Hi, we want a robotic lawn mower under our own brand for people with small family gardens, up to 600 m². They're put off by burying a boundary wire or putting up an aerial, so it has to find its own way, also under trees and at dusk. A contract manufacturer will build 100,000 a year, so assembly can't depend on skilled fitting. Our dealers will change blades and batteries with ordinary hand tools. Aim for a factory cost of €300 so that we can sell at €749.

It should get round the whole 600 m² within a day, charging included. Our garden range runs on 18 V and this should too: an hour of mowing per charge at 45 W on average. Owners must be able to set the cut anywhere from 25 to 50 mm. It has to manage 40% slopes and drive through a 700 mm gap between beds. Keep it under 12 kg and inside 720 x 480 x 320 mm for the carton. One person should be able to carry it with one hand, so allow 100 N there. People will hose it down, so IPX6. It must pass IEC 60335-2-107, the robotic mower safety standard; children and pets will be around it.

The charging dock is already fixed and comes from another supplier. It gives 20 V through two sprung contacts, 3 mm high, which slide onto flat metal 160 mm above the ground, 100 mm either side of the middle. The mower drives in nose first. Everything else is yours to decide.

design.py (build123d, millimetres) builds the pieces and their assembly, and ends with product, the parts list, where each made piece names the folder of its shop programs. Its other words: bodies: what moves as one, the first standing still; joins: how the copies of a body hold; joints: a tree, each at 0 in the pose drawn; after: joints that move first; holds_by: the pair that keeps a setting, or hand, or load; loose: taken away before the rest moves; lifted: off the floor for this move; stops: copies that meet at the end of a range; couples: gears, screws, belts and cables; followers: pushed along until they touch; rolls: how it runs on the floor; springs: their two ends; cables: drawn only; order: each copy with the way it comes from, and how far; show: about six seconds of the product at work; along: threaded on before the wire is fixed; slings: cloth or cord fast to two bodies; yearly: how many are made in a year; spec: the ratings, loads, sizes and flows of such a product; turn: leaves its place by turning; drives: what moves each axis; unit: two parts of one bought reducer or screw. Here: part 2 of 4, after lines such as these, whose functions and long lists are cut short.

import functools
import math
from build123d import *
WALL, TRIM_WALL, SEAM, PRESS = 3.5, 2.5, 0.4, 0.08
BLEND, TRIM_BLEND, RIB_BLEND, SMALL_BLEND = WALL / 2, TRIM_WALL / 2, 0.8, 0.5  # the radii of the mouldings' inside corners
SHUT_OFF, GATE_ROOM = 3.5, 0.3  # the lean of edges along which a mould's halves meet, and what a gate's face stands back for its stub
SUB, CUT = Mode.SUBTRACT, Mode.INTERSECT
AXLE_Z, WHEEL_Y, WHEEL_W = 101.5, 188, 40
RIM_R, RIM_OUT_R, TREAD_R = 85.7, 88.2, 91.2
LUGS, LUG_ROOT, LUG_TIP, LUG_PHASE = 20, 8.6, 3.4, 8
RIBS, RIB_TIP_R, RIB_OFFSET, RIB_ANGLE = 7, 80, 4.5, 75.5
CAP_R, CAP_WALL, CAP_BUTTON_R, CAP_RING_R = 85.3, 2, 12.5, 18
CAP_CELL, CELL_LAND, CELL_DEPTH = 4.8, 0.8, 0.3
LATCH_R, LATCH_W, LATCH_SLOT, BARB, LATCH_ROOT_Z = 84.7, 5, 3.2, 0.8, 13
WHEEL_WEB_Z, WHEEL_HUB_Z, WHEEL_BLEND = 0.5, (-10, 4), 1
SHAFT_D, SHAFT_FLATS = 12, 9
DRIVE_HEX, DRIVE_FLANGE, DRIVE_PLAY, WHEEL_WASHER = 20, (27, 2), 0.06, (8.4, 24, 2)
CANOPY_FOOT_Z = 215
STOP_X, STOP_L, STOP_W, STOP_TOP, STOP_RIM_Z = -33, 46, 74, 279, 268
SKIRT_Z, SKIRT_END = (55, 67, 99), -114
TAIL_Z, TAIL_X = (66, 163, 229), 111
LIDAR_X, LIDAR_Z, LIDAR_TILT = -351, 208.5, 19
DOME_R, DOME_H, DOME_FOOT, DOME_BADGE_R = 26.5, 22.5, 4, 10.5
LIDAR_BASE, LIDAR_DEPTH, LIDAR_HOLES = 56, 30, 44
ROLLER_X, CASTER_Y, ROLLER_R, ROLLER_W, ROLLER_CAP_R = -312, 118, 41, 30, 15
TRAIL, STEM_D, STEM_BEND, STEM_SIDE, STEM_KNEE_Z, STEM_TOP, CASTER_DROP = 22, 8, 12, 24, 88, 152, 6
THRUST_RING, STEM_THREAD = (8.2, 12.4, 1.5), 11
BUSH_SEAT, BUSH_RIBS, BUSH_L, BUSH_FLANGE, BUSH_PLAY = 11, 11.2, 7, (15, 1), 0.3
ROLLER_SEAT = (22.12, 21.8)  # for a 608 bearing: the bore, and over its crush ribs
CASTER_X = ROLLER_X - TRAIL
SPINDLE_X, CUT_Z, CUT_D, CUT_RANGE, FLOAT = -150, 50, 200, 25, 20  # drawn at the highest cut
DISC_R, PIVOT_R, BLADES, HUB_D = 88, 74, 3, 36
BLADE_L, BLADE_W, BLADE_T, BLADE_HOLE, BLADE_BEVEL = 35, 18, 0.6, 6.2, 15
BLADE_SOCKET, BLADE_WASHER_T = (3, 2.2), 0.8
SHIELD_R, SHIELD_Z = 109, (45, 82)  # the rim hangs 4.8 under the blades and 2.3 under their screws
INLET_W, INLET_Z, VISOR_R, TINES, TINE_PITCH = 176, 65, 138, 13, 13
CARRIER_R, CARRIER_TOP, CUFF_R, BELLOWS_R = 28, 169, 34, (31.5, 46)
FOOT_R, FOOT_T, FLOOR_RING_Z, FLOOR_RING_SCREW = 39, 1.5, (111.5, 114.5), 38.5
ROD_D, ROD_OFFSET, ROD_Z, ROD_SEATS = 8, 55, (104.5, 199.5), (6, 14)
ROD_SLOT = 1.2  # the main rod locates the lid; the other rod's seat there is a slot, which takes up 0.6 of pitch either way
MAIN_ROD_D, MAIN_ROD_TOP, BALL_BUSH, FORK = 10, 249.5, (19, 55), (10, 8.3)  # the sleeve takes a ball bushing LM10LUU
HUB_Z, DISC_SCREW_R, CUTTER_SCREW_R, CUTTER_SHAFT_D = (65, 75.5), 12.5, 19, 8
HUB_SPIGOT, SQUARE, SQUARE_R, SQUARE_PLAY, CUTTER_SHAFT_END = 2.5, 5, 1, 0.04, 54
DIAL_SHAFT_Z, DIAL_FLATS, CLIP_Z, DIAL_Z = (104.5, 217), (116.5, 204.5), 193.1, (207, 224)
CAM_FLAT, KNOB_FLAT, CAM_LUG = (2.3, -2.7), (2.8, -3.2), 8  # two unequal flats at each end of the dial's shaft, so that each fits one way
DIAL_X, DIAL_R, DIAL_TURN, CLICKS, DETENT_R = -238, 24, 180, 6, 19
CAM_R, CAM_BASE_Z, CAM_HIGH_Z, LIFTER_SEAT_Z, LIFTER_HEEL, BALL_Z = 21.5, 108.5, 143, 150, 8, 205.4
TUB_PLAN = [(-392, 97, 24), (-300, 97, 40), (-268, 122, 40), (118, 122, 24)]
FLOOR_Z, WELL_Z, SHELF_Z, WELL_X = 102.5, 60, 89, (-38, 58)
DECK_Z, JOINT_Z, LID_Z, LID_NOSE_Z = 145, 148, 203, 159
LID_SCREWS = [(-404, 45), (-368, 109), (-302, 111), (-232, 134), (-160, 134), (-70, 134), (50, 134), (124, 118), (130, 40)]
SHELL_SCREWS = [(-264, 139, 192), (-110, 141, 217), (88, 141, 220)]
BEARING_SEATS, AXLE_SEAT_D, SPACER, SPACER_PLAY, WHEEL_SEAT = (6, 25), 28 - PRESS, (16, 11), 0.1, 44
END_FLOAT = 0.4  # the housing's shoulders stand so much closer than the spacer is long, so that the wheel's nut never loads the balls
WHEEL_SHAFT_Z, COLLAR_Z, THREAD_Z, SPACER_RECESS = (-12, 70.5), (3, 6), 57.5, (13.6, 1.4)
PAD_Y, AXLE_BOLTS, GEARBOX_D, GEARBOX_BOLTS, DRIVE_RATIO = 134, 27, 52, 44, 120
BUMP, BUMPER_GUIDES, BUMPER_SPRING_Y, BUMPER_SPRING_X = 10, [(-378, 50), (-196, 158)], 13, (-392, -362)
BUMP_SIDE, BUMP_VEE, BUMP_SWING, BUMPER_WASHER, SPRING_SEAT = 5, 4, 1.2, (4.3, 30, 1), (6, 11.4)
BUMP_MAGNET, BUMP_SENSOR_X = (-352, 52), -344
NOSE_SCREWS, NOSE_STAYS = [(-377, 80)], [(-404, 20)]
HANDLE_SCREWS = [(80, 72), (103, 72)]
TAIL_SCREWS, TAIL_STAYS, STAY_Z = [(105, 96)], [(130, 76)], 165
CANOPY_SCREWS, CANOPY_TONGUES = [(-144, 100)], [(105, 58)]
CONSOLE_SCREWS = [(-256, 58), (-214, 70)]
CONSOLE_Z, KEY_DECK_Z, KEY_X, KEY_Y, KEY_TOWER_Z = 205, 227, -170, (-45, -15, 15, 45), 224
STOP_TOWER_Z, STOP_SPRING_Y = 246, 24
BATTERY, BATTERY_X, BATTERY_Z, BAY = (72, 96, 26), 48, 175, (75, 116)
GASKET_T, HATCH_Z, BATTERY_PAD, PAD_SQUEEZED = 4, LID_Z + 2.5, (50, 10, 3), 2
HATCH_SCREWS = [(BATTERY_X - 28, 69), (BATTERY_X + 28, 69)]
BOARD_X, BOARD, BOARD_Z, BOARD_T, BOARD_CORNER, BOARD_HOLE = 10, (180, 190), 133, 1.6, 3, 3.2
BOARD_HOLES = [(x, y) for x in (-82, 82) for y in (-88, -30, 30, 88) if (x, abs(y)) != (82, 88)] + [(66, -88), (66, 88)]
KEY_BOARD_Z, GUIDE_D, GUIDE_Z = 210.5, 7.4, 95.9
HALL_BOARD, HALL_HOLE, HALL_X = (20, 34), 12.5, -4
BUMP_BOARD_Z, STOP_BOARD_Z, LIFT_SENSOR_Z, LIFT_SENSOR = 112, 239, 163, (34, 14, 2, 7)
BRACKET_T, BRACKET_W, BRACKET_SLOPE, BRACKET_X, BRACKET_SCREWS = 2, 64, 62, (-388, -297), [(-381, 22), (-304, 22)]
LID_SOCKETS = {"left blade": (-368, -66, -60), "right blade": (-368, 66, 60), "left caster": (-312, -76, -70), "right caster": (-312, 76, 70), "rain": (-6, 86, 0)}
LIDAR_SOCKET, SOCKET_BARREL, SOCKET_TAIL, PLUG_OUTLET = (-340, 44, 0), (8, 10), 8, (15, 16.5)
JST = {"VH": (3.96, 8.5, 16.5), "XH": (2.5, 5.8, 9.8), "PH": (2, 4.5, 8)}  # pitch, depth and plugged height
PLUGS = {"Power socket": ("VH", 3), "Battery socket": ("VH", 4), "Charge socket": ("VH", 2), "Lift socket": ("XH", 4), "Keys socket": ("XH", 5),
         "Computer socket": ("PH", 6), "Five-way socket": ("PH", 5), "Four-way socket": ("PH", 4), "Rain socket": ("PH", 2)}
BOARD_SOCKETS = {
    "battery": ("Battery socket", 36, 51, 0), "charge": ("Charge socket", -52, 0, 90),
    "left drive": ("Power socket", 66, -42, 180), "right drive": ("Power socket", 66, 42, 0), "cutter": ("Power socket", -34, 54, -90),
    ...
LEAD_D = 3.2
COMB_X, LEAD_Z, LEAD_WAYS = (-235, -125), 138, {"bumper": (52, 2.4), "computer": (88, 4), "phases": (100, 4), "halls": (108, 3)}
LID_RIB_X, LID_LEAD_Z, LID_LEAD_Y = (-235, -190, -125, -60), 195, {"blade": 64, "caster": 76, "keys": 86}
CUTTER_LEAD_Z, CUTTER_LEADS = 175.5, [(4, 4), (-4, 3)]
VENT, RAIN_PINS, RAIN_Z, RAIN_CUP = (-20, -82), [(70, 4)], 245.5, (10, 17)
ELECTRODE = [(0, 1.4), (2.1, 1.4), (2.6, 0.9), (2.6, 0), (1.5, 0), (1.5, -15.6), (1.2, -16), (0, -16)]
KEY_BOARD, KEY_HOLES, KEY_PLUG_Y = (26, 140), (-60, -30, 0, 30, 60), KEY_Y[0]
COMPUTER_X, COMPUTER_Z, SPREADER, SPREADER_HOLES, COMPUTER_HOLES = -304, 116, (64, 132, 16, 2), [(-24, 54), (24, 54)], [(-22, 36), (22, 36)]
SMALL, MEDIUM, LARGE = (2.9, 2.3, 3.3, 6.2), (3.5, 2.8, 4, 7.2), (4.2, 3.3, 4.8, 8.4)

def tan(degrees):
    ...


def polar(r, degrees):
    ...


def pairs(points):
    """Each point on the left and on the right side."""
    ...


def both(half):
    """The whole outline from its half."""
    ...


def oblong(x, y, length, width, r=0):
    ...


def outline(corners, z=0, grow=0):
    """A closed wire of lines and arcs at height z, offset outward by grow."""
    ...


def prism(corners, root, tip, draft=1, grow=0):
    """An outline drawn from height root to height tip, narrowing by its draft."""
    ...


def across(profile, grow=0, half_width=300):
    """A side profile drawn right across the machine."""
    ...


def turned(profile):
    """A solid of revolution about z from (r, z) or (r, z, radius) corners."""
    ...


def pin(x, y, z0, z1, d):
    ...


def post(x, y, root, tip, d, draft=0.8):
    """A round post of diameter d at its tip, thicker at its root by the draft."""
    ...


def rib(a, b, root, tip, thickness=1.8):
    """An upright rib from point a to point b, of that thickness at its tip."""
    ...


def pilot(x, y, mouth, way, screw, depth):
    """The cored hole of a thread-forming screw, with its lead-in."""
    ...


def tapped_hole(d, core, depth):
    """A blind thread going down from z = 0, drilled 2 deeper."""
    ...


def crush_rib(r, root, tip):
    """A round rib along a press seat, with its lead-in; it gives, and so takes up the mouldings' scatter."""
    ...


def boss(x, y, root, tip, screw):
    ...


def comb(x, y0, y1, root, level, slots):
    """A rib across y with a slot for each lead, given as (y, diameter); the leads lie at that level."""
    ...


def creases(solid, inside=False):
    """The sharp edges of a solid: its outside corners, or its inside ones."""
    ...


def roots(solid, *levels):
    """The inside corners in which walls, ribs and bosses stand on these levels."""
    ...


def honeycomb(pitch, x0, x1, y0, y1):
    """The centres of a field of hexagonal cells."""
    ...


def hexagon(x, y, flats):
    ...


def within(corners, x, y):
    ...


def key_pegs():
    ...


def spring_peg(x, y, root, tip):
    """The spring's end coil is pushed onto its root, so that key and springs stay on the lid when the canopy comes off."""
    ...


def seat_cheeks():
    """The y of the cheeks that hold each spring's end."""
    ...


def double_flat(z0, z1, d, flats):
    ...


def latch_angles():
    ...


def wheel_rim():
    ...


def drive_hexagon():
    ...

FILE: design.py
def make_drive_hub():
    """Steel takes the shaft's flats and the nut's clamp, and its hexagon drives the wheel at 9 MPa at most. The flange lies on z = 0, the hexagon points down."""
    (d, thickness), length = DRIVE_FLANGE, WHEEL_HUB_Z[1] - WHEEL_HUB_Z[0]
    with BuildPart() as hub:
        with BuildSketch():
            Circle(d / 2)
        extrude(amount=thickness)
        add(prism(drive_hexagon(), 0, thickness - length, 0))
        add(double_flat(-length, length, SHAFT_D + DRIVE_PLAY, SHAFT_FLATS + DRIVE_PLAY), mode=SUB)
    return hub.part


def make_wheel():
    half, web, hub0, hub1 = WHEEL_W / 2, WHEEL_WEB_Z, WHEEL_HUB_Z[0] + DRIVE_FLANGE[1], WHEEL_HUB_Z[1]
    with BuildPart() as wheel:
        add(turned([(0, web), (19.6, web), (19.9, -half + 2), (22, -half + 2), (22.3, web), (RIM_R, web), (RIM_R + 0.2, -half),
                    *wheel_rim(), (RIM_R + 0.1, half), (RIM_R - 0.15, web + WALL), (0, hub1)]))
        add([rib(polar(21.2, a), polar(RIM_R + 0.5, a), web + 1, -half + 8, 1.7) for k in range(2 * RIBS) for a in [(k + 0.5) * 180 / RIBS]])
        add(prism(drive_hexagon(), web + 1, hub0, 1, 3))
        add([rib(polar(DRIVE_HEX / 2 + 2, a), polar(20.8, a), web + 1, hub0 + 1, 1.7) for a in range(0, 360, 60)])
        fillet([edge for edge in creases(wheel.part, inside=True) if math.hypot(*tuple(edge @ 0.5)[:2]) < RIM_R + 1], WHEEL_BLEND)
        add([Rot(0, 0, a) * prism(oblong(LATCH_R - 1.9, 0, 4, LATCH_W + 4), -2, 8, 0) for a in latch_angles()], mode=SUB)  # windows for the cap's latches
        add(prism(drive_hexagon(), hub0 - 1, hub1 + 1, 0, -PRESS / 2), mode=SUB)
    return wheel.part


def make_tread():
    half = WHEEL_W / 2
    with BuildPart() as tread:
        add(turned([*wheel_rim(), (TREAD_R - 0.2, half), (TREAD_R + 0.2, 0), (TREAD_R - 0.2, -half)]))
        lugs = []
        for side in (1, -1):
            tooth = [(TREAD_R - 1, -LUG_ROOT / 2, 0), (AXLE_Z, -LUG_TIP / 2, 0), (AXLE_Z, LUG_TIP / 2, 0), (TREAD_R - 1, LUG_ROOT / 2, 0)]
            lug = prism(tooth, 0, side * (half - 0.4), 0.6)
            lugs += [Rot(0, 0, LUG_PHASE + (k + (side < 0) / 2) * 360 / LUGS) * lug for k in range(LUGS)]
        add(lugs)
    return tread.part


def cap_rib(inset=0):
    """One tapering rib, pointing along +x, a little off the radius."""
    top, sections = WHEEL_W / 2 + 0.3 - inset, []
    for x, wide in ((12, 7), (RIB_TIP_R - 9 * inset, 1.8 + 1.25 * inset)):
        y, wide = -RIB_OFFSET * (1 - x / RIB_TIP_R), wide - 1.45 * inset
        sections.append(Wire.make_polygon([(x, y - wide / 2, top), (x, y + wide / 2, top), (x + 2, y + wide / 2 + 5, 8), (x + 2, y - wide / 2 - 5, 8)]))
    ridge = Solid.make_loft(sections, ruled=True)
    return ridge.fillet(CAP_WALL / 2, ridge.edges().group_by(Axis.Z)[-1].sort_by(SortBy.LENGTH)[-2:]) if inset else ridge


def latch_relief():
    """The way down the cap's skirt for the steel that forms a barb."""
    return prism(oblong(LATCH_R + 2, 0, 4, LATCH_W + LATCH_SLOT - 0.4), WHEEL_WEB_Z, WHEEL_W / 2, -0.6, 0.02)


def latch_slots():
    """A slot on each side frees every latch to bend over the skirt's height. The slots taper, so that the latch widens toward its root."""
    return [Rot(0, 0, a) * prism(oblong(CAP_R, side * (LATCH_W + LATCH_SLOT) / 2, 8, LATCH_SLOT), WHEEL_WEB_Z - 4, LATCH_ROOT_Z, SHUT_OFF) for a in latch_angles() for side in (-1, 1)]


def make_wheel_cap():
    face, pitch = WHEEL_W / 2, 360 / RIBS
    ring, dish = face - 2, 12
    pinwheel = [(*polar(r, a - k * pitch), 0) for k in range(RIBS) for r, a in ((80.6, 1.6), (79.5, -5.5), (70, -48))]
    under = turned([(0, 0), (CAP_R - 1.7, 0), (CAP_R - CAP_WALL, ring - CAP_WALL, CAP_WALL / 2), (66, ring - CAP_WALL), (CAP_RING_R - 1.6, dish - CAP_WALL),
                    (CAP_RING_R - 2.2, face - 1.8, CAP_WALL / 2), (0, face - 1)])
    with BuildPart() as plateau:
        add(prism(pinwheel, 8, face + 1, 0))
        add(turned([(0, 8), (84, 8), (84, ring + 1.5), (70, ring + 1.3), (CAP_RING_R, dish), (0, dish)]), mode=CUT)
    with BuildPart() as cap:
        add(turned([(0, WHEEL_WEB_Z + WALL), (CAP_R, WHEEL_WEB_Z + WALL, WHEEL_BLEND), (CAP_R - 0.25, ring), (66, ring), (CAP_RING_R + 0.6, dish - 0.2), (CAP_RING_R, face + 0.8, 0.8),
                    (CAP_BUTTON_R + 1.8, face + 0.8), (CAP_BUTTON_R + 1.5, face), (CAP_BUTTON_R + 0.3, face), (CAP_BUTTON_R, face + 1.2, 0.6), (0, face + 1.5)]))
        add(plateau.part)
        add([Rot(0, 0, k * pitch) * cap_rib() for k in range(RIBS)])
        add(under, mode=SUB)
        add([Rot(0, 0, k * pitch) * cap_rib(CAP_WALL) for k in range(RIBS)], mode=SUB)
        web, r = WHEEL_WEB_Z, LATCH_R
        latch = Plane.XZ * prism([(r - 1.3, web + WALL + 1, 0), (r, web + WALL + 1, 0), (r, web, 0), (r + BARB, web - 0.65, 0), (r + BARB, web - 1.1, 0),
                                  (r - 0.4, web - 3.6, 0), (r - 1.3, web - 3.6, 0)], -LATCH_W / 2 - 1, LATCH_W / 2 + 1, 0)
        add([Rot(0, 0, a) * latch for a in latch_angles()])
        add([Rot(0, 0, a) * latch_relief() for a in latch_angles()], mode=SUB)
        add(latch_slots(), mode=SUB)
        add(prism(oblong(CAP_R - GATE_ROOM + 2, 0, 4, 30), WHEEL_WEB_Z + WALL, ring + 0.2, -0.6), mode=SUB)  # a flat for the gate
        cells = [(x, y) for x, y in honeycomb(CAP_CELL, -86.4, 86.4, -83.1, 84)
                 if all(math.hypot(u, v) < CAP_R - 0.6 and not within(pinwheel, u * 0.99, v * 0.99) for u, v, _ in hexagon(x, y, CAP_CELL - CELL_LAND))]
        add([prism(hexagon(x, y, CAP_CELL - CELL_LAND), ring - CELL_DEPTH, ring + 0.2, 0) for x, y in cells], mode=SUB)
    return cap.part


def make_roller_half():
    """Two of these, welded face to face, make a caster roller."""
    half, seat = ROLLER_W / 2, ROLLER_SEAT[0] / 2
    with BuildPart() as roller:
        add(turned([(ROLLER_R, 0), (ROLLER_R, 1.6), (ROLLER_R - 1, half - 0.6, 7.2), (ROLLER_CAP_R + 0.7, half + 0.4, 0.8), (ROLLER_CAP_R, 13.5), (ROLLER_CAP_R, 10.5), (seat + 0.4, 10.5), (seat, 10.1), (seat, 3.5), (9, 3.5), (9, 0),
                    (13.4, 0), (13.6, 8), (18.2, 8), (19, half - 2.2), (ROLLER_R - 3.6, half - 3.2, 4.6), (ROLLER_R - 2.8, 0)]))
        add([Pos(*polar(ROLLER_SEAT[1] / 2 + 0.8, a)) * crush_rib(0.8, 3, 10) for a in range(0, 360, 30)])
        add([post(*polar(11.3, a), 0.5, -1.6, 2, 2) for a in (45, 135)])  # pegs and their holes locate the halves
        add([post(*polar(11.3, a), -0.5, 1.9, 2.15, 2) for a in (-45, -135)], mode=SUB)
    return roller.part


def make_roller_cap():
    """A soft plug, pressed into the roller over its screw and bearing."""
    r = ROLLER_CAP_R + 0.25
    with BuildPart() as cap:
        add(turned([(r, 10.5), (r, 13.2), (r - 3.5, 13.6), (r - 4.5, 16.4, 1), (0, 16.8), (0, 15.4), (r - 5.6, 15), (r - 4.6, 12.3), (r - 1.5, 11.9), (r - 1.4, 10.5)]))
    return cap.part


def make_lidar():
    """Bought: the dome's axis is z, and z = 0 lies in the hood's face."""
    with BuildPart() as lidar:
        with BuildSketch(Plane.XZ) as dome:
            Circle(DOME_R - 0.5)
            Rectangle(DOME_R + 1, DOME_H, align=(Align.MIN, Align.MIN), mode=CUT)
            fillet(dome.vertices().group_by(Axis.Y)[-1].sort_by(Axis.X)[-1], 4)
        revolve(axis=Axis.Z)
        add(turned([(0, DOME_FOOT), (DOME_R - 0.3, DOME_FOOT, 0.4), (DOME_R, 0), (DOME_R - 1.5, -8), (0, -8)]))
        add(turned([(DOME_BADGE_R - 0.6, DOME_H - 0.4), (DOME_BADGE_R, DOME_H - 0.4), (DOME_BADGE_R, DOME_H + 1), (DOME_BADGE_R - 0.6, DOME_H + 1)]), mode=SUB)  # the seam of its top plate
        add(prism(oblong(0, 0, LIDAR_BASE, LIDAR_BASE, 6), -LIDAR_DEPTH, -7, 0))
        add([pin(x, y, -LIDAR_DEPTH, -LIDAR_DEPTH + 8, 3) for x, y, _ in oblong(0, 0, LIDAR_HOLES, LIDAR_HOLES)], mode=SUB)
        add(prism(oblong(0, LIDAR_BASE / 2 + 3, 14, 8, 1), -LIDAR_DEPTH + 6, -LIDAR_DEPTH + 15, 0))  # its keyed socket
    return lidar.part


# ---------------------------------------------------------------- chassis
def tub_body(depth=0):
    front, rear = WELL_X
    floor = [(-420, 170, 0), (-420, FLOOR_Z, 0), (front - 1, FLOOR_Z, 2), (front, WELL_Z, 7), (rear, WELL_Z, 7), (rear + 1, SHELF_Z, 2), (140, SHELF_Z, 0), (140, 170, 0)]
    with BuildPart() as body:
        add(prism(both(TUB_PLAN), DECK_Z + 4 * bool(depth), 50, 1, -depth))
        add(across(floor, -depth), mode=CUT)
        fillet([edge for edge in creases(body.part) if (edge @ 0.5).Z < DECK_Z - 1], BLEND + WALL - depth)
    return body.solid()


def seal_band(z0, z1, inner, outer):
    """A band that follows the tub's rim."""
    return prism(both(TUB_PLAN), z0, z1, 0, outer).cut(prism(both(TUB_PLAN), z0 - 1, z1 + 1, 0, inner))


def hall_holes(place):
    return [tuple((place * Pos(0, y, 0)).position)[:2] for y in (-HALL_HOLE, HALL_HOLE)]


def hall_places():
    """Where the three Hall boards sit, each with its sensors toward its magnet: two for the bumper, one for the stop key."""
    return [*(Pos(BUMP_SENSOR_X + HALL_X, side * BUMP_MAGNET[1], BUMP_BOARD_Z + BOARD_T) * Rot(0, 180, 0) for side in (-1, 1)),
            Pos(STOP_X, -HALL_X, STOP_BOARD_Z - BOARD_T) * Rot(0, 0, 90)]


def lift_screws():
    return [(x + side * HALL_HOLE, y) for x, y in pairs([(CASTER_X, CASTER_Y)]) for side in (-1, 1)]


def floor_ring_screws():
    return [(SPINDLE_X + x, y) for x, y, _ in oblong(0, 0, 2 * FLOOR_RING_SCREW, 2 * FLOOR_RING_SCREW)]


def drive_place(side):
    """A drive unit's frame: z points outward along the axle, from the tub's pad."""
    return Pos(0, side * PAD_Y, AXLE_Z) * Rot(-90 * side, 0, 0)


def axle_bolts():
    return [(x, y) for x, y, _ in oblong(0, 0, 2 * AXLE_BOLTS, 2 * AXLE_BOLTS)]


def rods():
    """x, diameter and top of the rod that keeps the carrier from turning, and of the one that guides it."""
    return [(SPINDLE_X - ROD_OFFSET, ROD_D, ROD_Z[1]), (SPINDLE_X + ROD_OFFSET, MAIN_ROD_D, MAIN_ROD_TOP)]


def slot_outline(x, z, length, r):
    ends = [[(x + side * length / 2, -side * r, z), (x + side * (length / 2 + r), 0, z), (x + side * length / 2, side * r, z)] for side in (1, -1)]
    return Wire([edge for end, other in zip(ends, ends[::-1]) for edge in (Edge.make_three_point_arc(*end), Edge.make_line(end[2], other[0]))])


def rod_seat(x, d, mouth, floor, slot=0):
    """A blind hole with its lead-in, or a slot that is so much longer along x."""
    way, r = math.copysign(1, floor - mouth), d / 2
    wall = [(r + 0.8, mouth - way), (r + 0.8, mouth), (r, mouth + way * 0.8), (r, floor)]
    if slot:
        return Solid.make_loft([slot_outline(x, z, slot, half) for half, z in wall], ruled=True)
    return Pos(x, 0, 0) * turned([(0, mouth - way), *wall, (0, floor)])


def board_posts():
    return [(BOARD_X + x, y, FLOOR_Z if x < 0 else SHELF_Z) for x, y in BOARD_HOLES]

def spreader_screws():
    return [(COMPUTER_X + x, y) for x, y in pairs(SPREADER_HOLES)]


def cam_lug_angle():
    return (360 - DIAL_TURN) / 2


def bush_bore(low, high):
    """A seat at each end for a caster's bush, cored from both sides."""
    r, depth = BUSH_SEAT / 2, BUSH_L + 0.4
    half = [(0, -1), (r + 0.3, -1), (r + 0.3, 0), (r, 0.4), (r, depth), (r - 0.3, depth)]
    return turned([*((x, low + z) for x, z in half), (r - 0.5, (low + high) / 2), *((x, high - z) for x, z in reversed(half))])


def make_tub():
    floor, under, (front_guide, side_guide) = FLOOR_Z + WALL, DECK_Z - WALL, BUMPER_GUIDES
    bump_posts = [p for place in hall_places()[:2] for p in hall_holes(place)]
    casters, skid = pairs([(CASTER_X, CASTER_Y)]), SKIRT_Z[2] + 0.3
    with BuildPart() as pad:
        add(post(0, 0, -14, 0, GEARBOX_D + 8.4))
        add([boss(x, y, -14, 0, LARGE) for x, y in axle_bolts()])
        add([rib((x * 0.75, y * 0.75), (x * 0.9, y * 0.9), -14, -1) for x, y in axle_bolts()])
        add([pilot(x, y, 0, -1, LARGE, 13) for x, y in axle_bolts()], mode=SUB)
    with BuildPart() as tub:
        add(tub_body())
        # the deck round the rim, with ears for casters and bumper
        add([prism(both(TUB_PLAN), under, DECK_Z, 0, 17), *(prism(oblong(x, y, 44, 32, 8), under, DECK_Z, 0) for x, y in casters),
             *(prism(oblong(x, y * 0.93, 26, 42, 8), under, DECK_Z, 0) for x, y in pairs([side_guide]))])
        fillet(roots(tub.part, under), BLEND)
        add([seal_band(DECK_Z - 1, JOINT_Z, -WALL - 0.5, -1.2), seal_band(DECK_Z - 1, JOINT_Z, 4, 5.8)])
        add([drive_place(side) * pad.part for side in (-1, 1)])
        add(tub_body(WALL), mode=SUB)
        outside = [shape for x, y in pairs(LID_SCREWS) for shape in (boss(x, y, under + 1, JOINT_Z - 15, MEDIUM), boss(x, y, under + 1, JOINT_Z, MEDIUM))]
        for x, y in casters:
            side = math.copysign(1, y)
            outside += [post(x, y, under + 1, FLOOR_Z, 15.4, 0.6), rib((x, y - side * 6.5), (x, side * 94.2), under + 1, FLOOR_Z + 2, 2),
                        rib((x - 6.5, y), (x - 17, y), under + 1, FLOOR_Z + 18), rib((x + 6.5, y), (x + 17, y), under + 1, FLOOR_Z + 18)]
        for x, y in pairs([side_guide]):
            side = math.copysign(1, y)
            outside += [post(x, y, under + 1, GUIDE_Z, GUIDE_D, 0.6), rib((x, y + side * 9.5), (x, y - side * 17), under + 1, skid, 1.6),
                        rib((x, y - side * 16), (x, side * 120.6), under + 1, FLOOR_Z + 14, 1.8), rib((x - 11, y), (x + 11, y), under + 1, skid + 6, 1.6)]
        for x, y in pairs([front_guide]):
            outside += [post(x, y, floor - 1, GUIDE_Z, GUIDE_D), rib((x, y - 17), (x, y + 17), floor - 1, skid)]
        seat_x, cheeks = BUMPER_SPRING_X[1], seat_cheeks()
        outside += [prism(oblong(seat_x + 1.3, 0, 2.6, 2 * cheeks[-1] + 2.4), floor - 1, 92, 0.6, 0.14), *(rib((seat_x - SPRING_SEAT[0], y), (seat_x + 1, y), floor - 1, 92.5) for y in cheeks)]
        outside += [boss(x, y, DECK_Z - 1, LIFT_SENSOR_Z, SMALL) for x, y in lift_screws()] + [post(DIAL_X, 0, floor - 1, FLOOR_Z - 1.8, 13, 3)]
        add(outside)
        collar = [(0, floor - 1), (CUFF_R - 0.3, floor - 1), (CUFF_R - 0.4, floor + 4), (CUFF_R - 1.4, floor + 6), (0, floor + 6)]  # it leads the bellows' foot to its place
        inside = [Pos(SPINDLE_X, 0, 0) * turned(collar), post(DIAL_X, 0, floor - 1, CAM_BASE_Z, 13), *(boss(x, y, floor - 1, FLOOR_RING_Z[0], SMALL) for x, y in floor_ring_screws())]
        inside += [post(x, 0, floor - 1, ROD_Z[0] + depth, d + 5) for (x, d, _), depth in zip(rods(), ROD_SEATS)]
        inside += [Pos(DIAL_X, 0, 0) * Rot(0, 0, side * cam_lug_angle()) * prism(oblong(28, -side * (CAM_LUG + 5) / 2, 6, 5), floor - 1, CAM_BASE_Z + 2.4, 0.6, 0.05) for side in (-1, 1)]
        inside += [boss(x, y, floor - 1, FLOOR_Z + 13.5, MEDIUM) for x, y in pairs(NOSE_SCREWS)] + [boss(x, y, floor - 1, GUIDE_Z + 15, MEDIUM) for x, y in pairs([front_guide])]
        inside += [boss(x, y, SHELF_Z + 2, SHELF_Z + 16, LARGE) for x, y in pairs(HANDLE_SCREWS)]
        inside += [boss(x, y, floor - 1, BUMP_BOARD_Z, SMALL) for x, y in bump_posts] + [boss(x, y, floor - 1, COMPUTER_Z, SMALL) for x, y in spreader_screws()]
        inside += [post(x, y, z + 2, BOARD_Z, SMALL[3] + 0.6, 1.2) for x, y, z in board_posts()]
        inside += [rib((-262, y), (-52, y), floor - 1, floor + 9) for y in (-64, 64)] + [rib((-180, side * 64), (-180, side * 119.5), floor - 1, floor + 9) for side in (-1, 1)]
        combs = [comb(x, 46, 119.5, floor - 1, LEAD_Z, LEAD_WAYS.values()) for x in COMB_X]
        add(inside + combs + [piece.mirror(Plane.XZ) for piece in combs])
        scraper = [(0, FLOOR_Z - 1), (CARRIER_R + 0.7, FLOOR_Z - 1), (CARRIER_R + 0.7, floor - 1.5), (CUFF_R - 3, floor + 1), (CUFF_R - 2.8, floor + 7), (0, floor + 7)]  # keeps clippings out of the folds
        holes = [Pos(SPINDLE_X, 0, 0) * turned(scraper), pin(DIAL_X, 0, DIAL_SHAFT_Z[0] - 0.3, 112, ROD_D + 0.2)]
        holes += [rod_seat(x, d - PRESS, ROD_Z[0] + depth, ROD_Z[0]) for (x, d, _), depth in zip(rods(), ROD_SEATS)]
        holes += [pin(x, y, under - 1, DECK_Z + 1, 12) for x, y, _ in pairs(SHELL_SCREWS)]
        holes += [Pos(x, y, 0) * bush_bore(FLOOR_Z, DECK_Z) for x, y in casters] + [pin(x, y, under - 1, DECK_Z + 1, MEDIUM[2]) for x, y in pairs(NOSE_STAYS)]
        holes += [pilot(x, y, JOINT_Z, -1, MEDIUM, 12) for x, y in pairs(LID_SCREWS)] + [pilot(x, y, FLOOR_Z, 1, MEDIUM, 11.2) for x, y in pairs(NOSE_SCREWS)]
        holes += [pilot(x, y, GUIDE_Z, 1, MEDIUM, 12.7) for x, y in pairs(BUMPER_GUIDES)] + [post(x, y, DECK_Z + 1, GUIDE_Z + 15, 3.6, 0.6) for x, y in pairs([side_guide])]
        holes += [pilot(x, y, SHELF_Z, 1, LARGE, 13.7) for x, y in pairs(HANDLE_SCREWS)]
        holes += [pilot(x, y, z, -1, SMALL, depth) for spots, z, depth in ((bump_posts, BUMP_BOARD_Z, 8.4), (lift_screws(), LIFT_SENSOR_Z, 16), (spreader_screws(), COMPUTER_Z, 10.5),
                                                                            (floor_ring_screws(), FLOOR_RING_Z[0], 7.1)) for x, y in spots]
        holes += [shape for x, y, z in board_posts() for shape in (pilot(x, y, BOARD_Z, -1, SMALL, 9), post(x, y, z - 1, BOARD_Z - 11, 3.2, 1.2))]
        holes += [drive_place(side) * post(0, 0, 1, -18, GEARBOX_D + 0.4, 0.6) for side in (-1, 1)]
        add(holes, mode=SUB)
        fillet(roots(tub.part, DECK_Z), SMALL_BLEND)
        fillet([edge for edge in roots(tub.part, FLOOR_Z, floor) if math.hypot((edge @ 0.5).X - SPINDLE_X, (edge @ 0.5).Y) > FOOT_R], RIB_BLEND)
        fillet([edge for edge in roots(tub.part, SHELF_Z + WALL) if (edge @ 0.5).X > WELL_X[1]], RIB_BLEND)
    return tub.part


def make_seal():
    """Drawn as moulded, 4 high; the lid squeezes it to 3."""
    with BuildPart() as seal:
        add(seal_band(DECK_Z, DECK_Z + 4, -0.1, 2.9))
    return seal.part


def bay(grow=0):
    with BuildPart() as room:
        add(prism(oblong(BATTERY_X, 0, *BAY, 5), LID_Z + (0 if grow else 3), BATTERY_Z - grow, 1, grow + 0.3))
        fillet(room.edges().group_by(Axis.Z)[0], BLEND + grow)
    return room.solid()


def lid_body(depth=0):
    top = [(-420, 130, 0), (-420, LID_NOSE_Z, 0), (-292, LID_NOSE_Z, 3), (-280, LID_Z, 8), (140, LID_Z, 0), (140, 130, 0)]
    with BuildPart() as body:
        add(prism(both(TUB_PLAN), JOINT_Z - bool(depth), 215, 1.5, -depth))
        add(across(top, -depth), mode=CUT)
        add(prism(oblong(STOP_X, 0, 46, 78, 9), LID_Z - 4, STOP_TOWER_Z - depth, 2, -depth))
        add(prism(oblong(KEY_X, 0, KEY_BOARD[0] + 11, KEY_BOARD[1] + 11, 7), LID_Z - 4, KEY_TOWER_Z - depth, 2, -depth))
        add(post(SPINDLE_X + ROD_OFFSET, 0, LID_Z - 4, MAIN_ROD_TOP + 0.3 + WALL - depth, 35 - 2 * depth, 1.5))
        fillet([edge for edge in creases(body.part) if (edge @ 0.5).Z > JOINT_Z + 1], BLEND + WALL - depth)
        fillet(creases(body.part, inside=True), BLEND + depth)
    return body.solid()


def lid_level(x):
    return LID_NOSE_Z if x < -290 else LID_Z


def bracket_bends():
    """The two bends of the lidar's bracket, on its upper face, as (x, z)."""
    dx, dz = polar(BRACKET_SLOPE / 2, LIDAR_TILT)
    down_z, down_x = polar(LIDAR_DEPTH, LIDAR_TILT)
    return [(LIDAR_X + down_x + side * dx, LIDAR_Z - down_z + side * dz) for side in (-1, 1)]


def lid_posts():
    """The screw posts on top of the lid: x, y, top and screw."""
    feet = [(x, y, z - BRACKET_T, MEDIUM) for (x, y), (_, z) in zip(BRACKET_SCREWS, bracket_bends())]
    spots = ((CONSOLE_SCREWS, CONSOLE_Z), (CANOPY_SCREWS, CANOPY_FOOT_Z), (TAIL_SCREWS, TAIL_Z[2] - TRIM_WALL), (HATCH_SCREWS, HATCH_Z))
    return pairs(feet + [(x, y, z, MEDIUM) for group, z in spots for x, y in group])


def make_lid():
    flange, under, ball, rod_depth = JOINT_Z + WALL, LID_Z - WALL, (DIAL_X - DETENT_R, 0), 5.5
    with BuildPart() as lid:
        add(lid_body())
        add([prism(both(TUB_PLAN), JOINT_Z, flange, 0, 17), *(pin(x, y, JOINT_Z, flange, 22) for x, y, _ in pairs(SHELL_SCREWS))])
        add([post(x, y, flange - 1, z, 15, 1) for x, y, z in pairs(SHELL_SCREWS)])
        fillet(roots(lid.part, flange), BLEND)
        add(lid_body(WALL), mode=SUB)
        add(bay(WALL))
        fillet(roots(lid.part, under), BLEND)
        add(bay(), mode=SUB)
        parts = [rib((BATTERY_X - 20, 41.2), (BATTERY_X - 38.5, 41.2), BATTERY_Z - 1, BATTERY_Z + 14), rib((BATTERY_X + 20, 41.2), (BATTERY_X + 38.5, 41.2), BATTERY_Z - 1, BATTERY_Z + 14)]
        parts += [prism(oblong(BATTERY_X, 0, *BAY, 5), LID_Z - 1, HATCH_Z, 2, 8.4).cut(prism(oblong(BATTERY_X, 0, *BAY, 5), HATCH_Z + 1, LID_Z - 2, 2, 6.3))]  # round the hatch's gasket
        parts += [boss(x, y, lid_level(x) - 1, z, screw) for x, y, z, screw in lid_posts()] + [boss(x, y, flange - 1, STAY_Z, MEDIUM) for x, y in pairs(TAIL_STAYS)]
        parts += [rib((x, y - 5), (x, y + 5), LID_Z - 1, CANOPY_FOOT_Z, 2.2) for x, y in pairs(CANOPY_TONGUES)]
        parts += [rib((x, y), (x - 13.5, y), flange - 1, STAY_Z - 2) for x, y in pairs(TAIL_STAYS)]
        parts += [boss(x, y, lid_level(x) - 2, z - 14, screw) for x, y, z, screw in lid_posts() if z - 14 < lid_level(x) - WALL - 0.5]
        parts += [post(x, 0, top + 1, top - rod_depth, d + 5 + slot) for (x, d, top), slot in zip(rods(), (ROD_SLOT, 0))] + [post(DIAL_X, 0, under + 1, CLIP_Z + 0.9, 13.4)]
        parts += [post(*ball, LID_Z - 1, DIAL_Z[0] - 0.6, 9), post(*ball, under + 1, 186, 9)]
        parts += [boss(x, y, STOP_TOWER_Z - 2, tip, SMALL) for x, y in hall_holes(hall_places()[2]) for tip in (STOP_BOARD_Z, STOP_BOARD_Z + 10.5)]
        parts += [boss(KEY_X, y, KEY_TOWER_Z - 2, KEY_BOARD_Z + BOARD_T, SMALL) for y in KEY_HOLES]
        parts += [spring_peg(x, y, STOP_TOWER_Z, STOP_TOWER_Z + 5) for x, y in key_pegs()]
        slots = [prism(oblong(-150, side * y, 300, LEAD_D), LID_LEAD_Z + LEAD_D / 2, under - 9, -0.6) for y in LID_LEAD_Y.values() for side in (-1, 1)]  # the lid's leads are pushed into its ribs
        parts += [rib((x, side * 118.8), (x, side * 60), under + 1, under - 8).cut(*slots) for x in LID_RIB_X for side in (-1, 1)]
        add(parts)
        fillet(roots(lid.part, LID_Z, LID_NOSE_Z), RIB_BLEND)
        holes = [prism(oblong(CASTER_X, side * (CASTER_Y + 6), 46, 34, 6), JOINT_Z - 1, flange + 1, 0) for side in (-1, 1)]
        holes += [pin(x, y, JOINT_Z - 1, flange + 1, MEDIUM[2]) for x, y in pairs(LID_SCREWS)]
        holes += [prism(oblong(x - 4, y, 16.4, 8.4, 4), JOINT_Z - 1, flange + 1, 0) for x, y in pairs(NOSE_STAYS)] + [pilot(x, y, STAY_Z, -1, MEDIUM, 11.8) for x, y in pairs(TAIL_STAYS)]
        holes += [shape for x, y, z in pairs(SHELL_SCREWS) for shape in (post(x, y, JOINT_Z - 1, z - WALL, 9.6, 1), pin(x, y, z - 4, z + 1, LARGE[2]))]
        holes += [pilot(x, y, z, -1, screw, 11.8) for x, y, z, screw in lid_posts()]
        holes += [post(x, y, lid_level(x) - WALL - 1, z - 14, 3.4, 1) for x, y, z, _ in lid_posts() if z - lid_level(x) > 14]
        holes += [rod_seat(x, d + 0.1, top - rod_depth, top + 0.3, slot) for (x, d, top), slot in zip(rods(), (ROD_SLOT, 0))]
        holes += [pilot(KEY_X, y, KEY_BOARD_Z + BOARD_T, 1, SMALL, 8.4) for y in KEY_HOLES] + [post(KEY_X, y, KEY_TOWER_Z + 1, KEY_TOWER_Z - WALL - 1, 14.6) for y in KEY_Y]
        holes += [pin(DIAL_X, 0, 190, 204, ROD_D + 0.25), pin(DIAL_X, 0, LID_Z - 2, 204, ROD_D + 2.4), post(*ball, 208, 188.5, 5.3, 0.5)]
        holes += [pilot(x, y, STOP_BOARD_Z, 1, SMALL, 8.4) for x, y in hall_holes(hall_places()[2])] + [post(x, y, STOP_TOWER_Z + 6, STOP_TOWER_Z, 5.2) for x, y in key_pegs()]
        holes += [pin(x, y, lid_level(x) - 4, lid_level(x) + 1, SOCKET_BARREL[0] + 0.2) for x, y, _ in (*LID_SOCKETS.values(), LIDAR_SOCKET)] + [pin(*VENT, under - 1, LID_Z + 1, 9)]
        holes += [prism(oblong(BATTERY_X, 39, 36, 36, 5), BATTERY_Z - 4, BATTERY_Z + 1, 0)]  # two fingers reach the battery's plug through here
        add(holes, mode=SUB)
    return lid.part


def make_hatch():
    z, length, width, crest = HATCH_Z, BAY[0] + 18, BAY[1] + 36, CANOPY_FOOT_Z - 0.5
    with BuildPart() as hatch:
        add(prism(oblong(BATTERY_X, 0, length, width, 9), z, z + TRIM_WALL, 2))
        add([rib((BATTERY_X + x, -50), (BATTERY_X + x, 34), z + 1, BATTERY_Z + PAD_SQUEEZED + BATTERY[2]) for x in (-24, 0, 24)])
        add([rib((BATTERY_X + side * x, -y), (BATTERY_X + side * x, y), z + 1, crest) for x, y in ((41.5, 69), (35, 69), (18, 64)) for side in (-1, 1)])
        add([rib((BATTERY_X - 35, y), (BATTERY_X + 35, y), z + 1, crest - 1) for y in (-62, 62)])
        add([pin(x, y, z - 1, z + 4, MEDIUM[2]) for x, y in pairs(HATCH_SCREWS)], mode=SUB)
    return hatch.part


def gasket_outlines():
    return [oblong(0, 0, BAY[0] + 2 * grow, BAY[1] + 2 * grow, 5 + grow) for grow in (5.3, 1)]


def make_hatch_gasket():
    """Self-adhesive closed-cell EPDM sponge, drawn as cut, 4 thick; lid and hatch squeeze it to 2.5."""
    outer, inner = gasket_outlines()
    with BuildPart() as gasket:
        with BuildSketch():
            add(Face(outline(outer), [outline(inner)]))
        extrude(amount=GASKET_T, dir=(0, 0, 1))
    return gasket.part


def lidar_place():
    return Pos(LIDAR_X, 0, LIDAR_Z) * Rot(0, -LIDAR_TILT, 0)


def lidar_screws():
    return [lidar_place() * Pos(x, y, -LIDAR_DEPTH - BRACKET_T) * Rot(180, 0, 0) for x, y, _ in oblong(0, 0, LIDAR_HOLES, LIDAR_HOLES)]


def make_lidar_bracket():
    (x0, z0), (x1, z1) = bracket_bends()
    t, shift = BRACKET_T, BRACKET_T * tan(LIDAR_TILT / 2)
    side = [(BRACKET_X[0], z0, 0), (x0, z0, t), (x1, z1, 2 * t), (BRACKET_X[1], z1, 0), (BRACKET_X[1], z1 - t, 0), (x1 + shift, z1 - t, t), (x0 + shift, z0 - t, 2 * t), (BRACKET_X[0], z0 - t, 0)]
    with BuildPart() as bracket:
        add(across(side, 0, BRACKET_W))
        add(prism(oblong(sum(BRACKET_X) / 2, 0, BRACKET_X[1] - BRACKET_X[0], BRACKET_W, 4), 160, 200, 0), mode=CUT)
        add([place * pin(0, 0, 1, -3, 3.4) for place in lidar_screws()] + [pin(x, y, 160, 200, MEDIUM[2]) for x, y in pairs(BRACKET_SCREWS)], mode=SUB)
    return bracket.part


def make_heat_spreader():
    length, width, wing, t = SPREADER
    half = [(width / 2, 0, 2 * t), (width / 2, wing, 0), (width / 2 - t, wing, 0), (width / 2 - t, t, t)]
    with BuildPart() as spreader:
        add(Plane.YZ * prism(half + [(-y, z, r) for y, z, r in reversed(half)], -length / 2, length / 2, 0))
        add([pin(x, y, -1, 3, 3.4) for x, y in pairs(SPREADER_HOLES + COMPUTER_HOLES)], mode=SUB)
    return spreader.part


def make_keypad():
    """Each key stands on a cup, which the key board presses against the lid from inside. The bead on its rim is drawn as moulded, 1 higher than its room."""
    base, top, key = KEY_BOARD_Z + BOARD_T, KEY_TOWER_Z - WALL, KEY_DECK_Z + 3
    cup = turned([(8.9, base), (11.3, base), (11.1, top), (10.8, top), (10.3, top + 1), (9.5, top + 1), (9, top), (7.05, top), (6.8, key, 0.8), (0, key),
                  (0, base + 5.25), (1.8, base + 5.25), (2.1, key - 2), (5.1, key - 2), (5.4, top - 1), (8.7, top - 1)])  # the plunger ends 0.2 over its switch
    with BuildPart() as keypad:
        add([Pos(KEY_X, y, 0) * cup for y in KEY_Y])
        add([prism(oblong(KEY_X + side * 6, (a + b) / 2, 2.4, b - a - 17), base, base + 1.6, 2) for a, b in zip(KEY_Y, KEY_Y[1:]) for side in (-1, 1)])
    return keypad.part


def make_rain_electrode():
    with BuildPart() as electrode:
        add(turned(ELECTRODE))
    return electrode.part


# ---------------------------------------------------------------- circuit boards
def board(size, holes, pin_holes=()):
    with BuildPart() as plate:
        with BuildSketch():
            RectangleRounded(*size, BOARD_CORNER)
            with Locations(*holes):
                Circle(BOARD_HOLE / 2, mode=SUB)
            for spot in pin_holes:
                with Locations(spot):
                    Circle(0.85, mode=SUB)
        extrude(amount=BOARD_T)
    return plate.part


def make_main_board():
    pins = [(x + dx, y + dy) for kind, x, y, angle in BOARD_SOCKETS.values() for series, ways in [PLUGS[kind]] if series == "VH"
            for dx, dy in (polar((k - (ways - 1) / 2) * JST[series][0], angle) for k in range(ways))]
    return board(BOARD, BOARD_HOLES, pins)


def make_hall_board():
    return board(HALL_BOARD, [(0, -HALL_HOLE), (0, HALL_HOLE)])


def make_key_board():
    return board(KEY_BOARD, [(0, y) for y in KEY_HOLES])


# ---------------------------------------------------------------- drive units: z runs outward from the tub's pad
def gearbox_bolts():
    return [polar(GEARBOX_BOLTS / 2, a) for a in range(0, 360, 90)]


def make_axle_housing(stock=0):
    """As moulded, the two bearing seats are tapered and keep stock for boring."""
    inner, outer = BEARING_SEATS
    end, side = WHEEL_SEAT - 2, 2 * AXLE_BOLTS + 12
    mouth, bottom = AXLE_SEAT_D / 2 - stock / 2, AXLE_SEAT_D / 2 - stock
    with BuildPart() as housing:
        add(prism(oblong(0, 0, side, side, 6), 0, 4, 2))
        add(post(0, 0, 3, end, 33.8, 0.6))
        rib_side = [(15.5, 3, 0), (31, 3, 0), (31, 6, 0), (17.5, 32, 0), (15.5, 32, 0)]
        add([Rot(0, 0, a) * (rib((15, 0), (32, 0), 3, 32) & across(rib_side, 0, 5)) for a in range(45, 360, 90)])
        # the gearbox's pilot, two seats for 6001 bearings, and one for a 16 x 30 x 7 lip seal
        add(turned([(0, -1), (14.5, -1), (14.5, 0), (mouth, 0.5), (bottom, inner + 8), (12.7, inner + 8), (12.85, outer - END_FLOAT), (bottom, outer - END_FLOAT), (mouth, outer + 7.5),
                    (14.4, outer + 8), (14.88, outer + 8), (14.99, end - 0.5), (15.4, end), (15.4, end + 1), (0, end + 1)]), mode=SUB)
        add(turned([(27, -1), (29.9, -1), (29.9, 1.5), (27, 1.5)]), mode=SUB)  # for an O-ring 55 x 2
        add([pin(x, y, -1, 5, LARGE[2]) for x, y in axle_bolts()] + [pin(x, y, -1, 5, 4.5) for x, y in gearbox_bolts()], mode=SUB)
    return housing.part


def wheel_shaft_profile():
    """(r, z) from the gearbox end to the thread's tip; the wheel's nut clamps hub, spacers and inner rings against the collar."""
    (z0, z1), (c0, c1), r = WHEEL_SHAFT_Z, COLLAR_Z, SHAFT_D / 2
    return [(r - 0.5, z0), (r, z0 + 0.5), (r, c0), (8, c0), (8, c1), (r, c1), (r, THREAD_Z - 0.5), (r - 0.5, THREAD_Z), (3.2, THREAD_Z), (3.2, THREAD_Z + 2), (4, THREAD_Z + 2), (4, z1 - 0.8), (3.2, z1)]


def shaft_flats():
    return [(WHEEL_SHAFT_Z[0], COLLAR_Z[0] - 1), (WHEEL_SEAT - 0.5, THREAD_Z)]


def make_wheel_shaft():
    z0, z1 = WHEEL_SHAFT_Z
    with BuildPart() as shaft:
        add(turned([(0, z0), *wheel_shaft_profile(), (0, z1)]))
        add([prism(oblong(0, side * (SHAFT_FLATS / 2 + 2), 20, 4), a, b, 0) for a, b in shaft_flats() for side in (-1, 1)], mode=SUB)
    return shaft.part


def make_spacer():
    d, length = SPACER
    r = (SHAFT_D + SPACER_PLAY) / 2
    with BuildPart() as spacer:
        # the recess takes an O-ring 12 x 1, which closes the gap between spacer and shaft
        add(turned([(r, SPACER_RECESS[1]), (SPACER_RECESS[0] / 2, SPACER_RECESS[1]), (SPACER_RECESS[0] / 2, 0), (d / 2 - 0.4, 0), (d / 2, 0.4), (d / 2, length - 0.4), (d / 2 - 0.4, length), (r, length)]))
    return spacer.part


def make_drive_motor():
    """Bought: gearbox, stator and Hall cap of a 52 mm planetary gearmotor."""
    r = GEARBOX_D / 2
    with BuildPart() as case:
        add(turned([(10.1, 2), (13.6, 2), (13.95, 1.6), (13.95, 0), (r - 0.5, 0), (r, -0.5), (r, -47), (r - 1, -48), (21, -48), (21, -100), (19, -102), (19, -108), (0, -108),
                    (0, -100), (2.6, -100), (2.6, -95), (11.4, -95), (11.4, -53), (2.6, -53), (2.6, -16.2), (10.1, -16.2)]))
        add([pin(x, y, 1, -10, 4) for x, y in gearbox_bolts()], mode=SUB)
    return case.part


def make_drive_rotor():
    with BuildPart() as rotor:
        add(turned([(0, -99.9), (2.5, -99.9), (2.5, -94), (11, -94), (11, -54), (2.5, -54), (2.5, -16.3), (0, -16.3)]))
    return rotor.part


def make_drive_output():
    with BuildPart() as output:
        add(pin(0, 0, -16.1, 1.5, 20))
        add(double_flat(WHEEL_SHAFT_Z[0] - 0.5, 2, SHAFT_D + 0.06, SHAFT_FLATS + 0.06), mode=SUB)
    return output.part


# ---------------------------------------------------------------- casters: z is the swivel axis, the roller trails toward +x
def stem_path():
    """Corners of the stem's centre line, from its top to the axle's end."""
    return [Vector(0, 0, STEM_TOP), Vector(0, 0, STEM_KNEE_Z), Vector(TRAIL, STEM_SIDE, STEM_KNEE_Z), Vector(TRAIL, STEM_SIDE, ROLLER_R), Vector(TRAIL, -10, ROLLER_R)]


def make_caster_stem():
    path = stem_path()
    with BuildPart() as stem:
        with BuildLine():
            FilletPolyline(*path, radius=STEM_BEND)
        with BuildSketch(Plane.XY.offset(STEM_TOP)):
            Circle(STEM_D / 2)
        sweep()
        add([Plane(end, z_dir=way) * tapped_hole(4, 3.3, STEM_THREAD) for end, way in ((path[0], (0, 0, 1)), (path[-1], (0, -1, 0)))], mode=SUB)
    return stem.part


def make_caster_bush():
    """The flange lies on z = 0, the sleeve points down. Pressed in on its ribs, it leaves the stem 0.25 of play, so that the caster falls by its own weight."""
    (d, thickness), bore, r = BUSH_FLANGE, (STEM_D + BUSH_PLAY) / 2, BUSH_SEAT / 2 + 0.01
    with BuildPart() as bush:
        add(turned([(bore + 0.3, thickness), (d / 2, thickness), (d / 2, 0), (r, 0), (r, 0.5 - BUSH_L), (r - 0.3, -BUSH_L), (bore, -BUSH_L), (bore, thickness - 0.3)]))
        add([Pos(*polar(BUSH_RIBS / 2 - 0.6, a)) * crush_rib(0.6, 0.5, 0.6 - BUSH_L) for a in range(0, 360, 45)])
    return bush.part


def make_thrust_ring():
    with BuildPart() as ring:
        with BuildSketch():
            Circle(THRUST_RING[1] / 2)
            Circle(THRUST_RING[0] / 2, mode=SUB)
        extrude(amount=THRUST_RING[2])
    return ring.part


# ---------------------------------------------------------------- cutter: z is the spindle's axis
def cutter_screws(first):
    return [polar(CUTTER_SCREW_R, first + a) for a in range(0, 360, 120)]


def sleeve_top():
    return CARRIER_TOP + BALL_BUSH[1] - 1

def make_carrier(stock=0):
    """One long ball bushing guides it; the fork at the other rod only keeps it from turning, and takes up 1 of pitch either way. As moulded, the sleeve keeps stock for boring."""
    foot, top, step, seat = SHIELD_Z[1], CARRIER_TOP, CARRIER_TOP - 13, (BALL_BUSH[0] - PRESS) / 2
    with BuildPart() as brace:
        add(post(0, 0, top - 1, top + 9, 2 * CUFF_R))
        add(prism([(12, -40, 0), (60, -40, 0), (60, 40, 0), (12, 40, 0)], top - 1, top + 9), mode=CUT)
        add([rib((CUFF_R - 3, y), (ROD_OFFSET - 7, y), top - 1, top + 8.5, 2.4) for y in (-8, 8)])
    with BuildPart() as carrier:
        add(prism(both([(-ROD_OFFSET, 6.5, 0), (-20, 38, 30), (20, 38, 30), (ROD_OFFSET, 12, 0)]), top - WALL, top, 0))
        add(turned([(0, foot - 4), (10.7, foot - 4), (10.8, foot), (CARRIER_R - 1, foot, 2), (CARRIER_R, step, TRIM_BLEND), (CUFF_R - 0.1, step, 2), (CUFF_R + 0.05, top - 1), (0, top - 1)]))
        add([post(-ROD_OFFSET, 0, top - 1.5, z, 14.4) for z in (LIFTER_SEAT_Z, top + 4)] + [rib((-CUFF_R + 1, 0), (6 - ROD_OFFSET, 0), top - 1, top + 3.5, 2)])
        add([Pos(ROD_OFFSET, 0, 0) * turned([(0, top - WALL), (12.8, top - WALL), (12.85, top - 1.5), (12.2, sleeve_top()), (0, sleeve_top())]), brace.part])
        fillet([edge for edge in roots(carrier.part, top) if 0 < (edge @ 0.5).X < ROD_OFFSET], RIB_BLEND)
        add(turned([(0, foot - 5), (7.9, foot - 5), (7.9, foot + 1), (6, foot + 1), (6, foot + WALL), (CARRIER_R - 3.8, foot + WALL, 0.6), (CARRIER_R - 2.8, step + 2.8),
                    (CUFF_R - 2.9, step + 2.8, TRIM_BLEND), (CUFF_R - 2.5, top + 10), (0, top + 10)]), mode=SUB)
        add(turned([(9.9, foot + WALL - 1.15), (12, foot + WALL - 1.15), (12, foot + WALL + 1), (9.9, foot + WALL + 1)]), mode=SUB)  # for an O-ring 20 x 1.5
        add(Rot(0, 0, 90) * comb(CUFF_R + 1, -10, 10, top - 1, CUTTER_LEAD_Z, [(-x, d) for x, d in CUTTER_LEADS]))
        add(prism(oblong(-ROD_OFFSET, 0, *FORK, 4), LIFTER_SEAT_Z - 0.5, top + 5, -0.6), mode=SUB)
        add(Pos(ROD_OFFSET, 0, 0) * turned([(0, top - WALL - 1), (MAIN_ROD_D / 2 + 1, top - WALL - 1), (MAIN_ROD_D / 2 + 1, top), (seat - stock, top),
                                           (seat - stock / 8, sleeve_top() - 0.6), (seat + 0.5, sleeve_top()), (0, sleeve_top())]), mode=SUB)
        add([pin(x, y, foot - 1, foot + WALL + 0.5, 4.5) for x, y in cutter_screws(0) + cutter_screws(60)], mode=SUB)
        add([pin(x, y, top - WALL - 1, top + 1, SMALL[2]) for x, y in ring_screws()], mode=SUB)
    return carrier.part


def bellows_line():
    """The middle of the bellows' wall, as (r, z), from the tub's collar up to the carrier's."""
    low, high, folds = FLOOR_Z + WALL, CARRIER_TOP - WALL, 3
    zigzag = [(BELLOWS_R[k % 2], low + 9 + k * (high - low - 20) / (2 * folds)) for k in range(1, 2 * folds)]
    return [(CUFF_R + 0.7, low), (CUFF_R + 0.7, low + 9), *zigzag, (CUFF_R + 0.7, high - 11), (CUFF_R + 0.7, high)]


def make_bellows():
    """Deep folds, 1.1 thick: pressed right down they push with about 2 N, against the cutter's 9 N of weight. The bead under its foot is drawn as moulded."""
    def face(out):
        return [(r + out * 1.35, z, 1.3 if (r == BELLOWS_R[1]) == (out > 0) else 0.5) if r in BELLOWS_R else (r + out * 0.7, z) for r, z in bellows_line()]

    with BuildPart() as bellows:
        add(turned(face(1) + face(-1)[::-1]))
        floor = FLOOR_Z + WALL
        add(turned([(CUFF_R + 1, floor), (FOOT_R - 2.8, floor), (FOOT_R - 2.3, floor - 0.5), (FOOT_R - 1.7, floor - 0.5), (FOOT_R - 1.2, floor), (FOOT_R, floor), (FOOT_R, floor + FOOT_T), (CUFF_R + 1, floor + FOOT_T)]))
    return bellows.part


def ring_screws():
    return [polar(CUFF_R + 7, a) for a in (25, 205)]


def make_cuff_ring():
    """Drawn up under the carrier, it squeezes the bellows' upper cuff onto the cup."""
    top, r = CARRIER_TOP - WALL, CUFF_R + 1.1
    with BuildPart() as cuff:
        add(post(0, 0, top, top - 9, 2 * r + 5))
        add([shape for x, y in ring_screws() for shape in (boss(x, y, top, top - 9, SMALL), rib((x * 0.88, y * 0.88), (x, y), top, top - 8.5, 2.4))])
        add(turned([(0, top - 10), (r, top - 10), (r + 0.1, top - 1), (r + 0.6, top), (0, top)]), mode=SUB)
        add([pilot(x, y, top, -1, SMALL, 7.5) for x, y in ring_screws()], mode=SUB)
    return cuff.part


def make_floor_ring():
    """It presses the bellows' foot onto the tub's floor. Its screws stand outside the folds, and are driven from above."""
    (seat, top), foot, side = FLOOR_RING_Z, FLOOR_Z + WALL + FOOT_T, 2 * FLOOR_RING_SCREW + 11
    with BuildPart() as floor_ring:
        add(prism(oblong(0, 0, side, side, 5.5), top, seat, 2))
        add(post(0, 0, seat + 1, foot, 2 * FOOT_R - 1, 1))
        add(turned([(0, foot - 1), (CUFF_R + 1.6, foot - 1), (CUFF_R + 1.75, top - 1), (CUFF_R + 2.6, top), (0, top)]), mode=SUB)
        add([pin(x - SPINDLE_X, y, seat - 1, top + 1, SMALL[2]) for x, y in floor_ring_screws()], mode=SUB)
    return floor_ring.part


def grass_inlet():
    low, half = SHIELD_Z[0] - 1, INLET_W / 2
    return Plane.YZ * prism([(-half - 2, low, 0), (half + 2, low, 0), (half, INLET_Z, 0), (-half, INLET_Z, 0)], -VISOR_R - 4, -40, 0)


def make_shield():
    """Grass comes in through a comb whose gaps of 11 still pass a small child's finger; the tines slope at 35 degrees, and lift the cutter over a hump."""
    low, top = SHIELD_Z
    r, w = SHIELD_R, TRIM_WALL
    with BuildPart() as comb_:
        add([rib((-VISOR_R - 1, y), (-60, y), INLET_Z + 1, low, 1.8) for k in range(TINES) for y in [(k - (TINES - 1) / 2) * TINE_PITCH]])
        add(prism(oblong(-100, 0, 90, INLET_W - 0.4), INLET_Z, INLET_Z + w, 2))
        add(turned([(0, low), (r, low), (VISOR_R, INLET_Z), (VISOR_R - 0.1, INLET_Z + w), (0, INLET_Z + w)]), mode=CUT)
    with BuildPart() as shield:
        add(turned([(11, top), (72, top, 20), (r - 1, top - 12, 8), (r, low + 1), (r - 1, low), (11, low)]))
        add(grass_inlet(), mode=SUB)
        add(comb_.part)
        add(turned([(0, low - 1), (r - w, low - 1), (r - 1 - w, top - 13.9, 5.5), (71.6, top - w, 17.5), (0, top - w)]), mode=SUB)
        add([rib(polar(28, a), polar(84, a), top - 1.5, top - 7.5, 1.5) & turned([(0, 70), (90, 70), (90, top - 8), (71, top - 1), (0, top - 1)]) for a in range(30, 360, 60)])
        add([pin(x, y, top - 4, top + 1, d) for first, d in ((0, 8.4), (60, 4.5)) for x, y in cutter_screws(first)], mode=SUB)
    return shield.part


def disc_screws():
    return [polar(DISC_SCREW_R, a) for a in range(45, 360, 90)]


def hub_profile():
    low, high = HUB_Z
    r = HUB_D / 2
    return [(6.5, low - HUB_SPIGOT), (7, low - HUB_SPIGOT + 0.5), (7, low), (r - 0.5, low), (r, low + 0.5), (r, high - 0.5), (r - 0.5, high)]


def make_hub():
    """The motor's square drives it, and a lock nut draws it up against the shaft's shoulder."""
    low, high = HUB_Z
    with BuildPart() as hub:
        add(turned([(0, low - HUB_SPIGOT), *hub_profile(), (0, high)]))
        with BuildSketch(Plane.XY.offset(high)):
            RectangleRounded(SQUARE + SQUARE_PLAY, SQUARE + SQUARE_PLAY, SQUARE_R)
        extrude(amount=low - HUB_SPIGOT - high, mode=SUB)
        add([pin(x, y, low - 1, high + 1, 4) for x, y in disc_screws()], mode=SUB)  # M4
    return hub.part


def blade_pivots():
    return [Rot(0, 0, 180 + k * 360 / BLADES) * Pos(PIVOT_R, 0, 0) for k in range(BLADES)]


def make_disc():
    rim, top, hub, w = CUT_Z + 1 + BLADE_WASHER_T, CUT_Z + 9, HUB_Z[0], TRIM_WALL
    with BuildPart() as disc:
        add(turned([(7.1, hub), (22, hub, 4), (42, top, 10), (DISC_R - 0.2, top, 1.5), (DISC_R, rim), (DISC_R - w, rim), (DISC_R - w - 0.2, top - w, 0.8), (41.6, top - w, 12), (21.6, hub - w, 2), (7.1, hub - w)]))
        add([rib(polar(44, a), polar(DISC_R - 1.5, a), top - 1, rim + 1.5, 1.5) for a in range(30, 360, 60)])
        add([place * post(0, 0, top - 1, rim, 10) for place in blade_pivots()])
        add([place * pin(0, 0, rim - 1, rim + 6.1, 5) for place in blade_pivots()] + [pin(x, y, hub - 4, hub + 1, 4.5) for x, y in disc_screws()], mode=SUB)
    return disc.part


def blade_tip():
    return round(math.sqrt((CUT_D / 2) ** 2 - (BLADE_W / 2) ** 2) - PIVOT_R, 1)


def make_blade():
    half, run = BLADE_W / 2, BLADE_T / tan(BLADE_BEVEL)
    with BuildPart() as blade:
        with BuildSketch(Plane.YZ.offset(blade_tip() - BLADE_L)):
            Polygon((-half, 0), (half, 0), (half - run, BLADE_T), (run - half, BLADE_T), align=None)
        extrude(amount=BLADE_L)
        Hole(BLADE_HOLE / 2)
    return blade.part


def blade_screw_profile(shank=2):
    """(r, z): the shoulder bears at z = 0, the head hangs below the blade."""
    return [(0, 5.5), (shank - 0.4, 5.5), (shank, 5.1), (shank, 0), (3, 0), (3, -1.2), (4.7, -1.2), (4.7, -2.6), (3.9, -3.7), (0, -3.7)]


def make_blade_screw():
    with BuildPart() as screw:
        add(turned(blade_screw_profile()))
        with BuildSketch(Plane.XY.offset(-3.7)):
            RegularPolygon(BLADE_SOCKET[0] / 2, 6, major_radius=False)
        extrude(amount=BLADE_SOCKET[1], mode=SUB)
    return screw.part


def make_cutter_motor():
    """Bought: stator and case of a 46 mm brushless motor, its face at z = 0."""
    with BuildPart() as case:
        add(turned([(4.1, -2), (5.95, -2), (5.95, 0), (22.5, 0), (23, 0.5), (23, 54), (21, 56), (0, 56), (0, 52), (4.1, 52), (4.1, 45), (13.4, 45), (13.4, 11), (4.1, 11)]))
        add([pin(x, y, -1, 9, 4) for x, y in cutter_screws(0) + cutter_screws(60)], mode=SUB)
    return case.part


def cutter_shaft():
    """The shaft's shoulder, the end of its square and the tip of its M5 thread, from the motor's face."""
    return [z - SHIELD_Z[1] - WALL for z in (HUB_Z[1], HUB_Z[0] - HUB_SPIGOT + 0.5, CUTTER_SHAFT_END)]
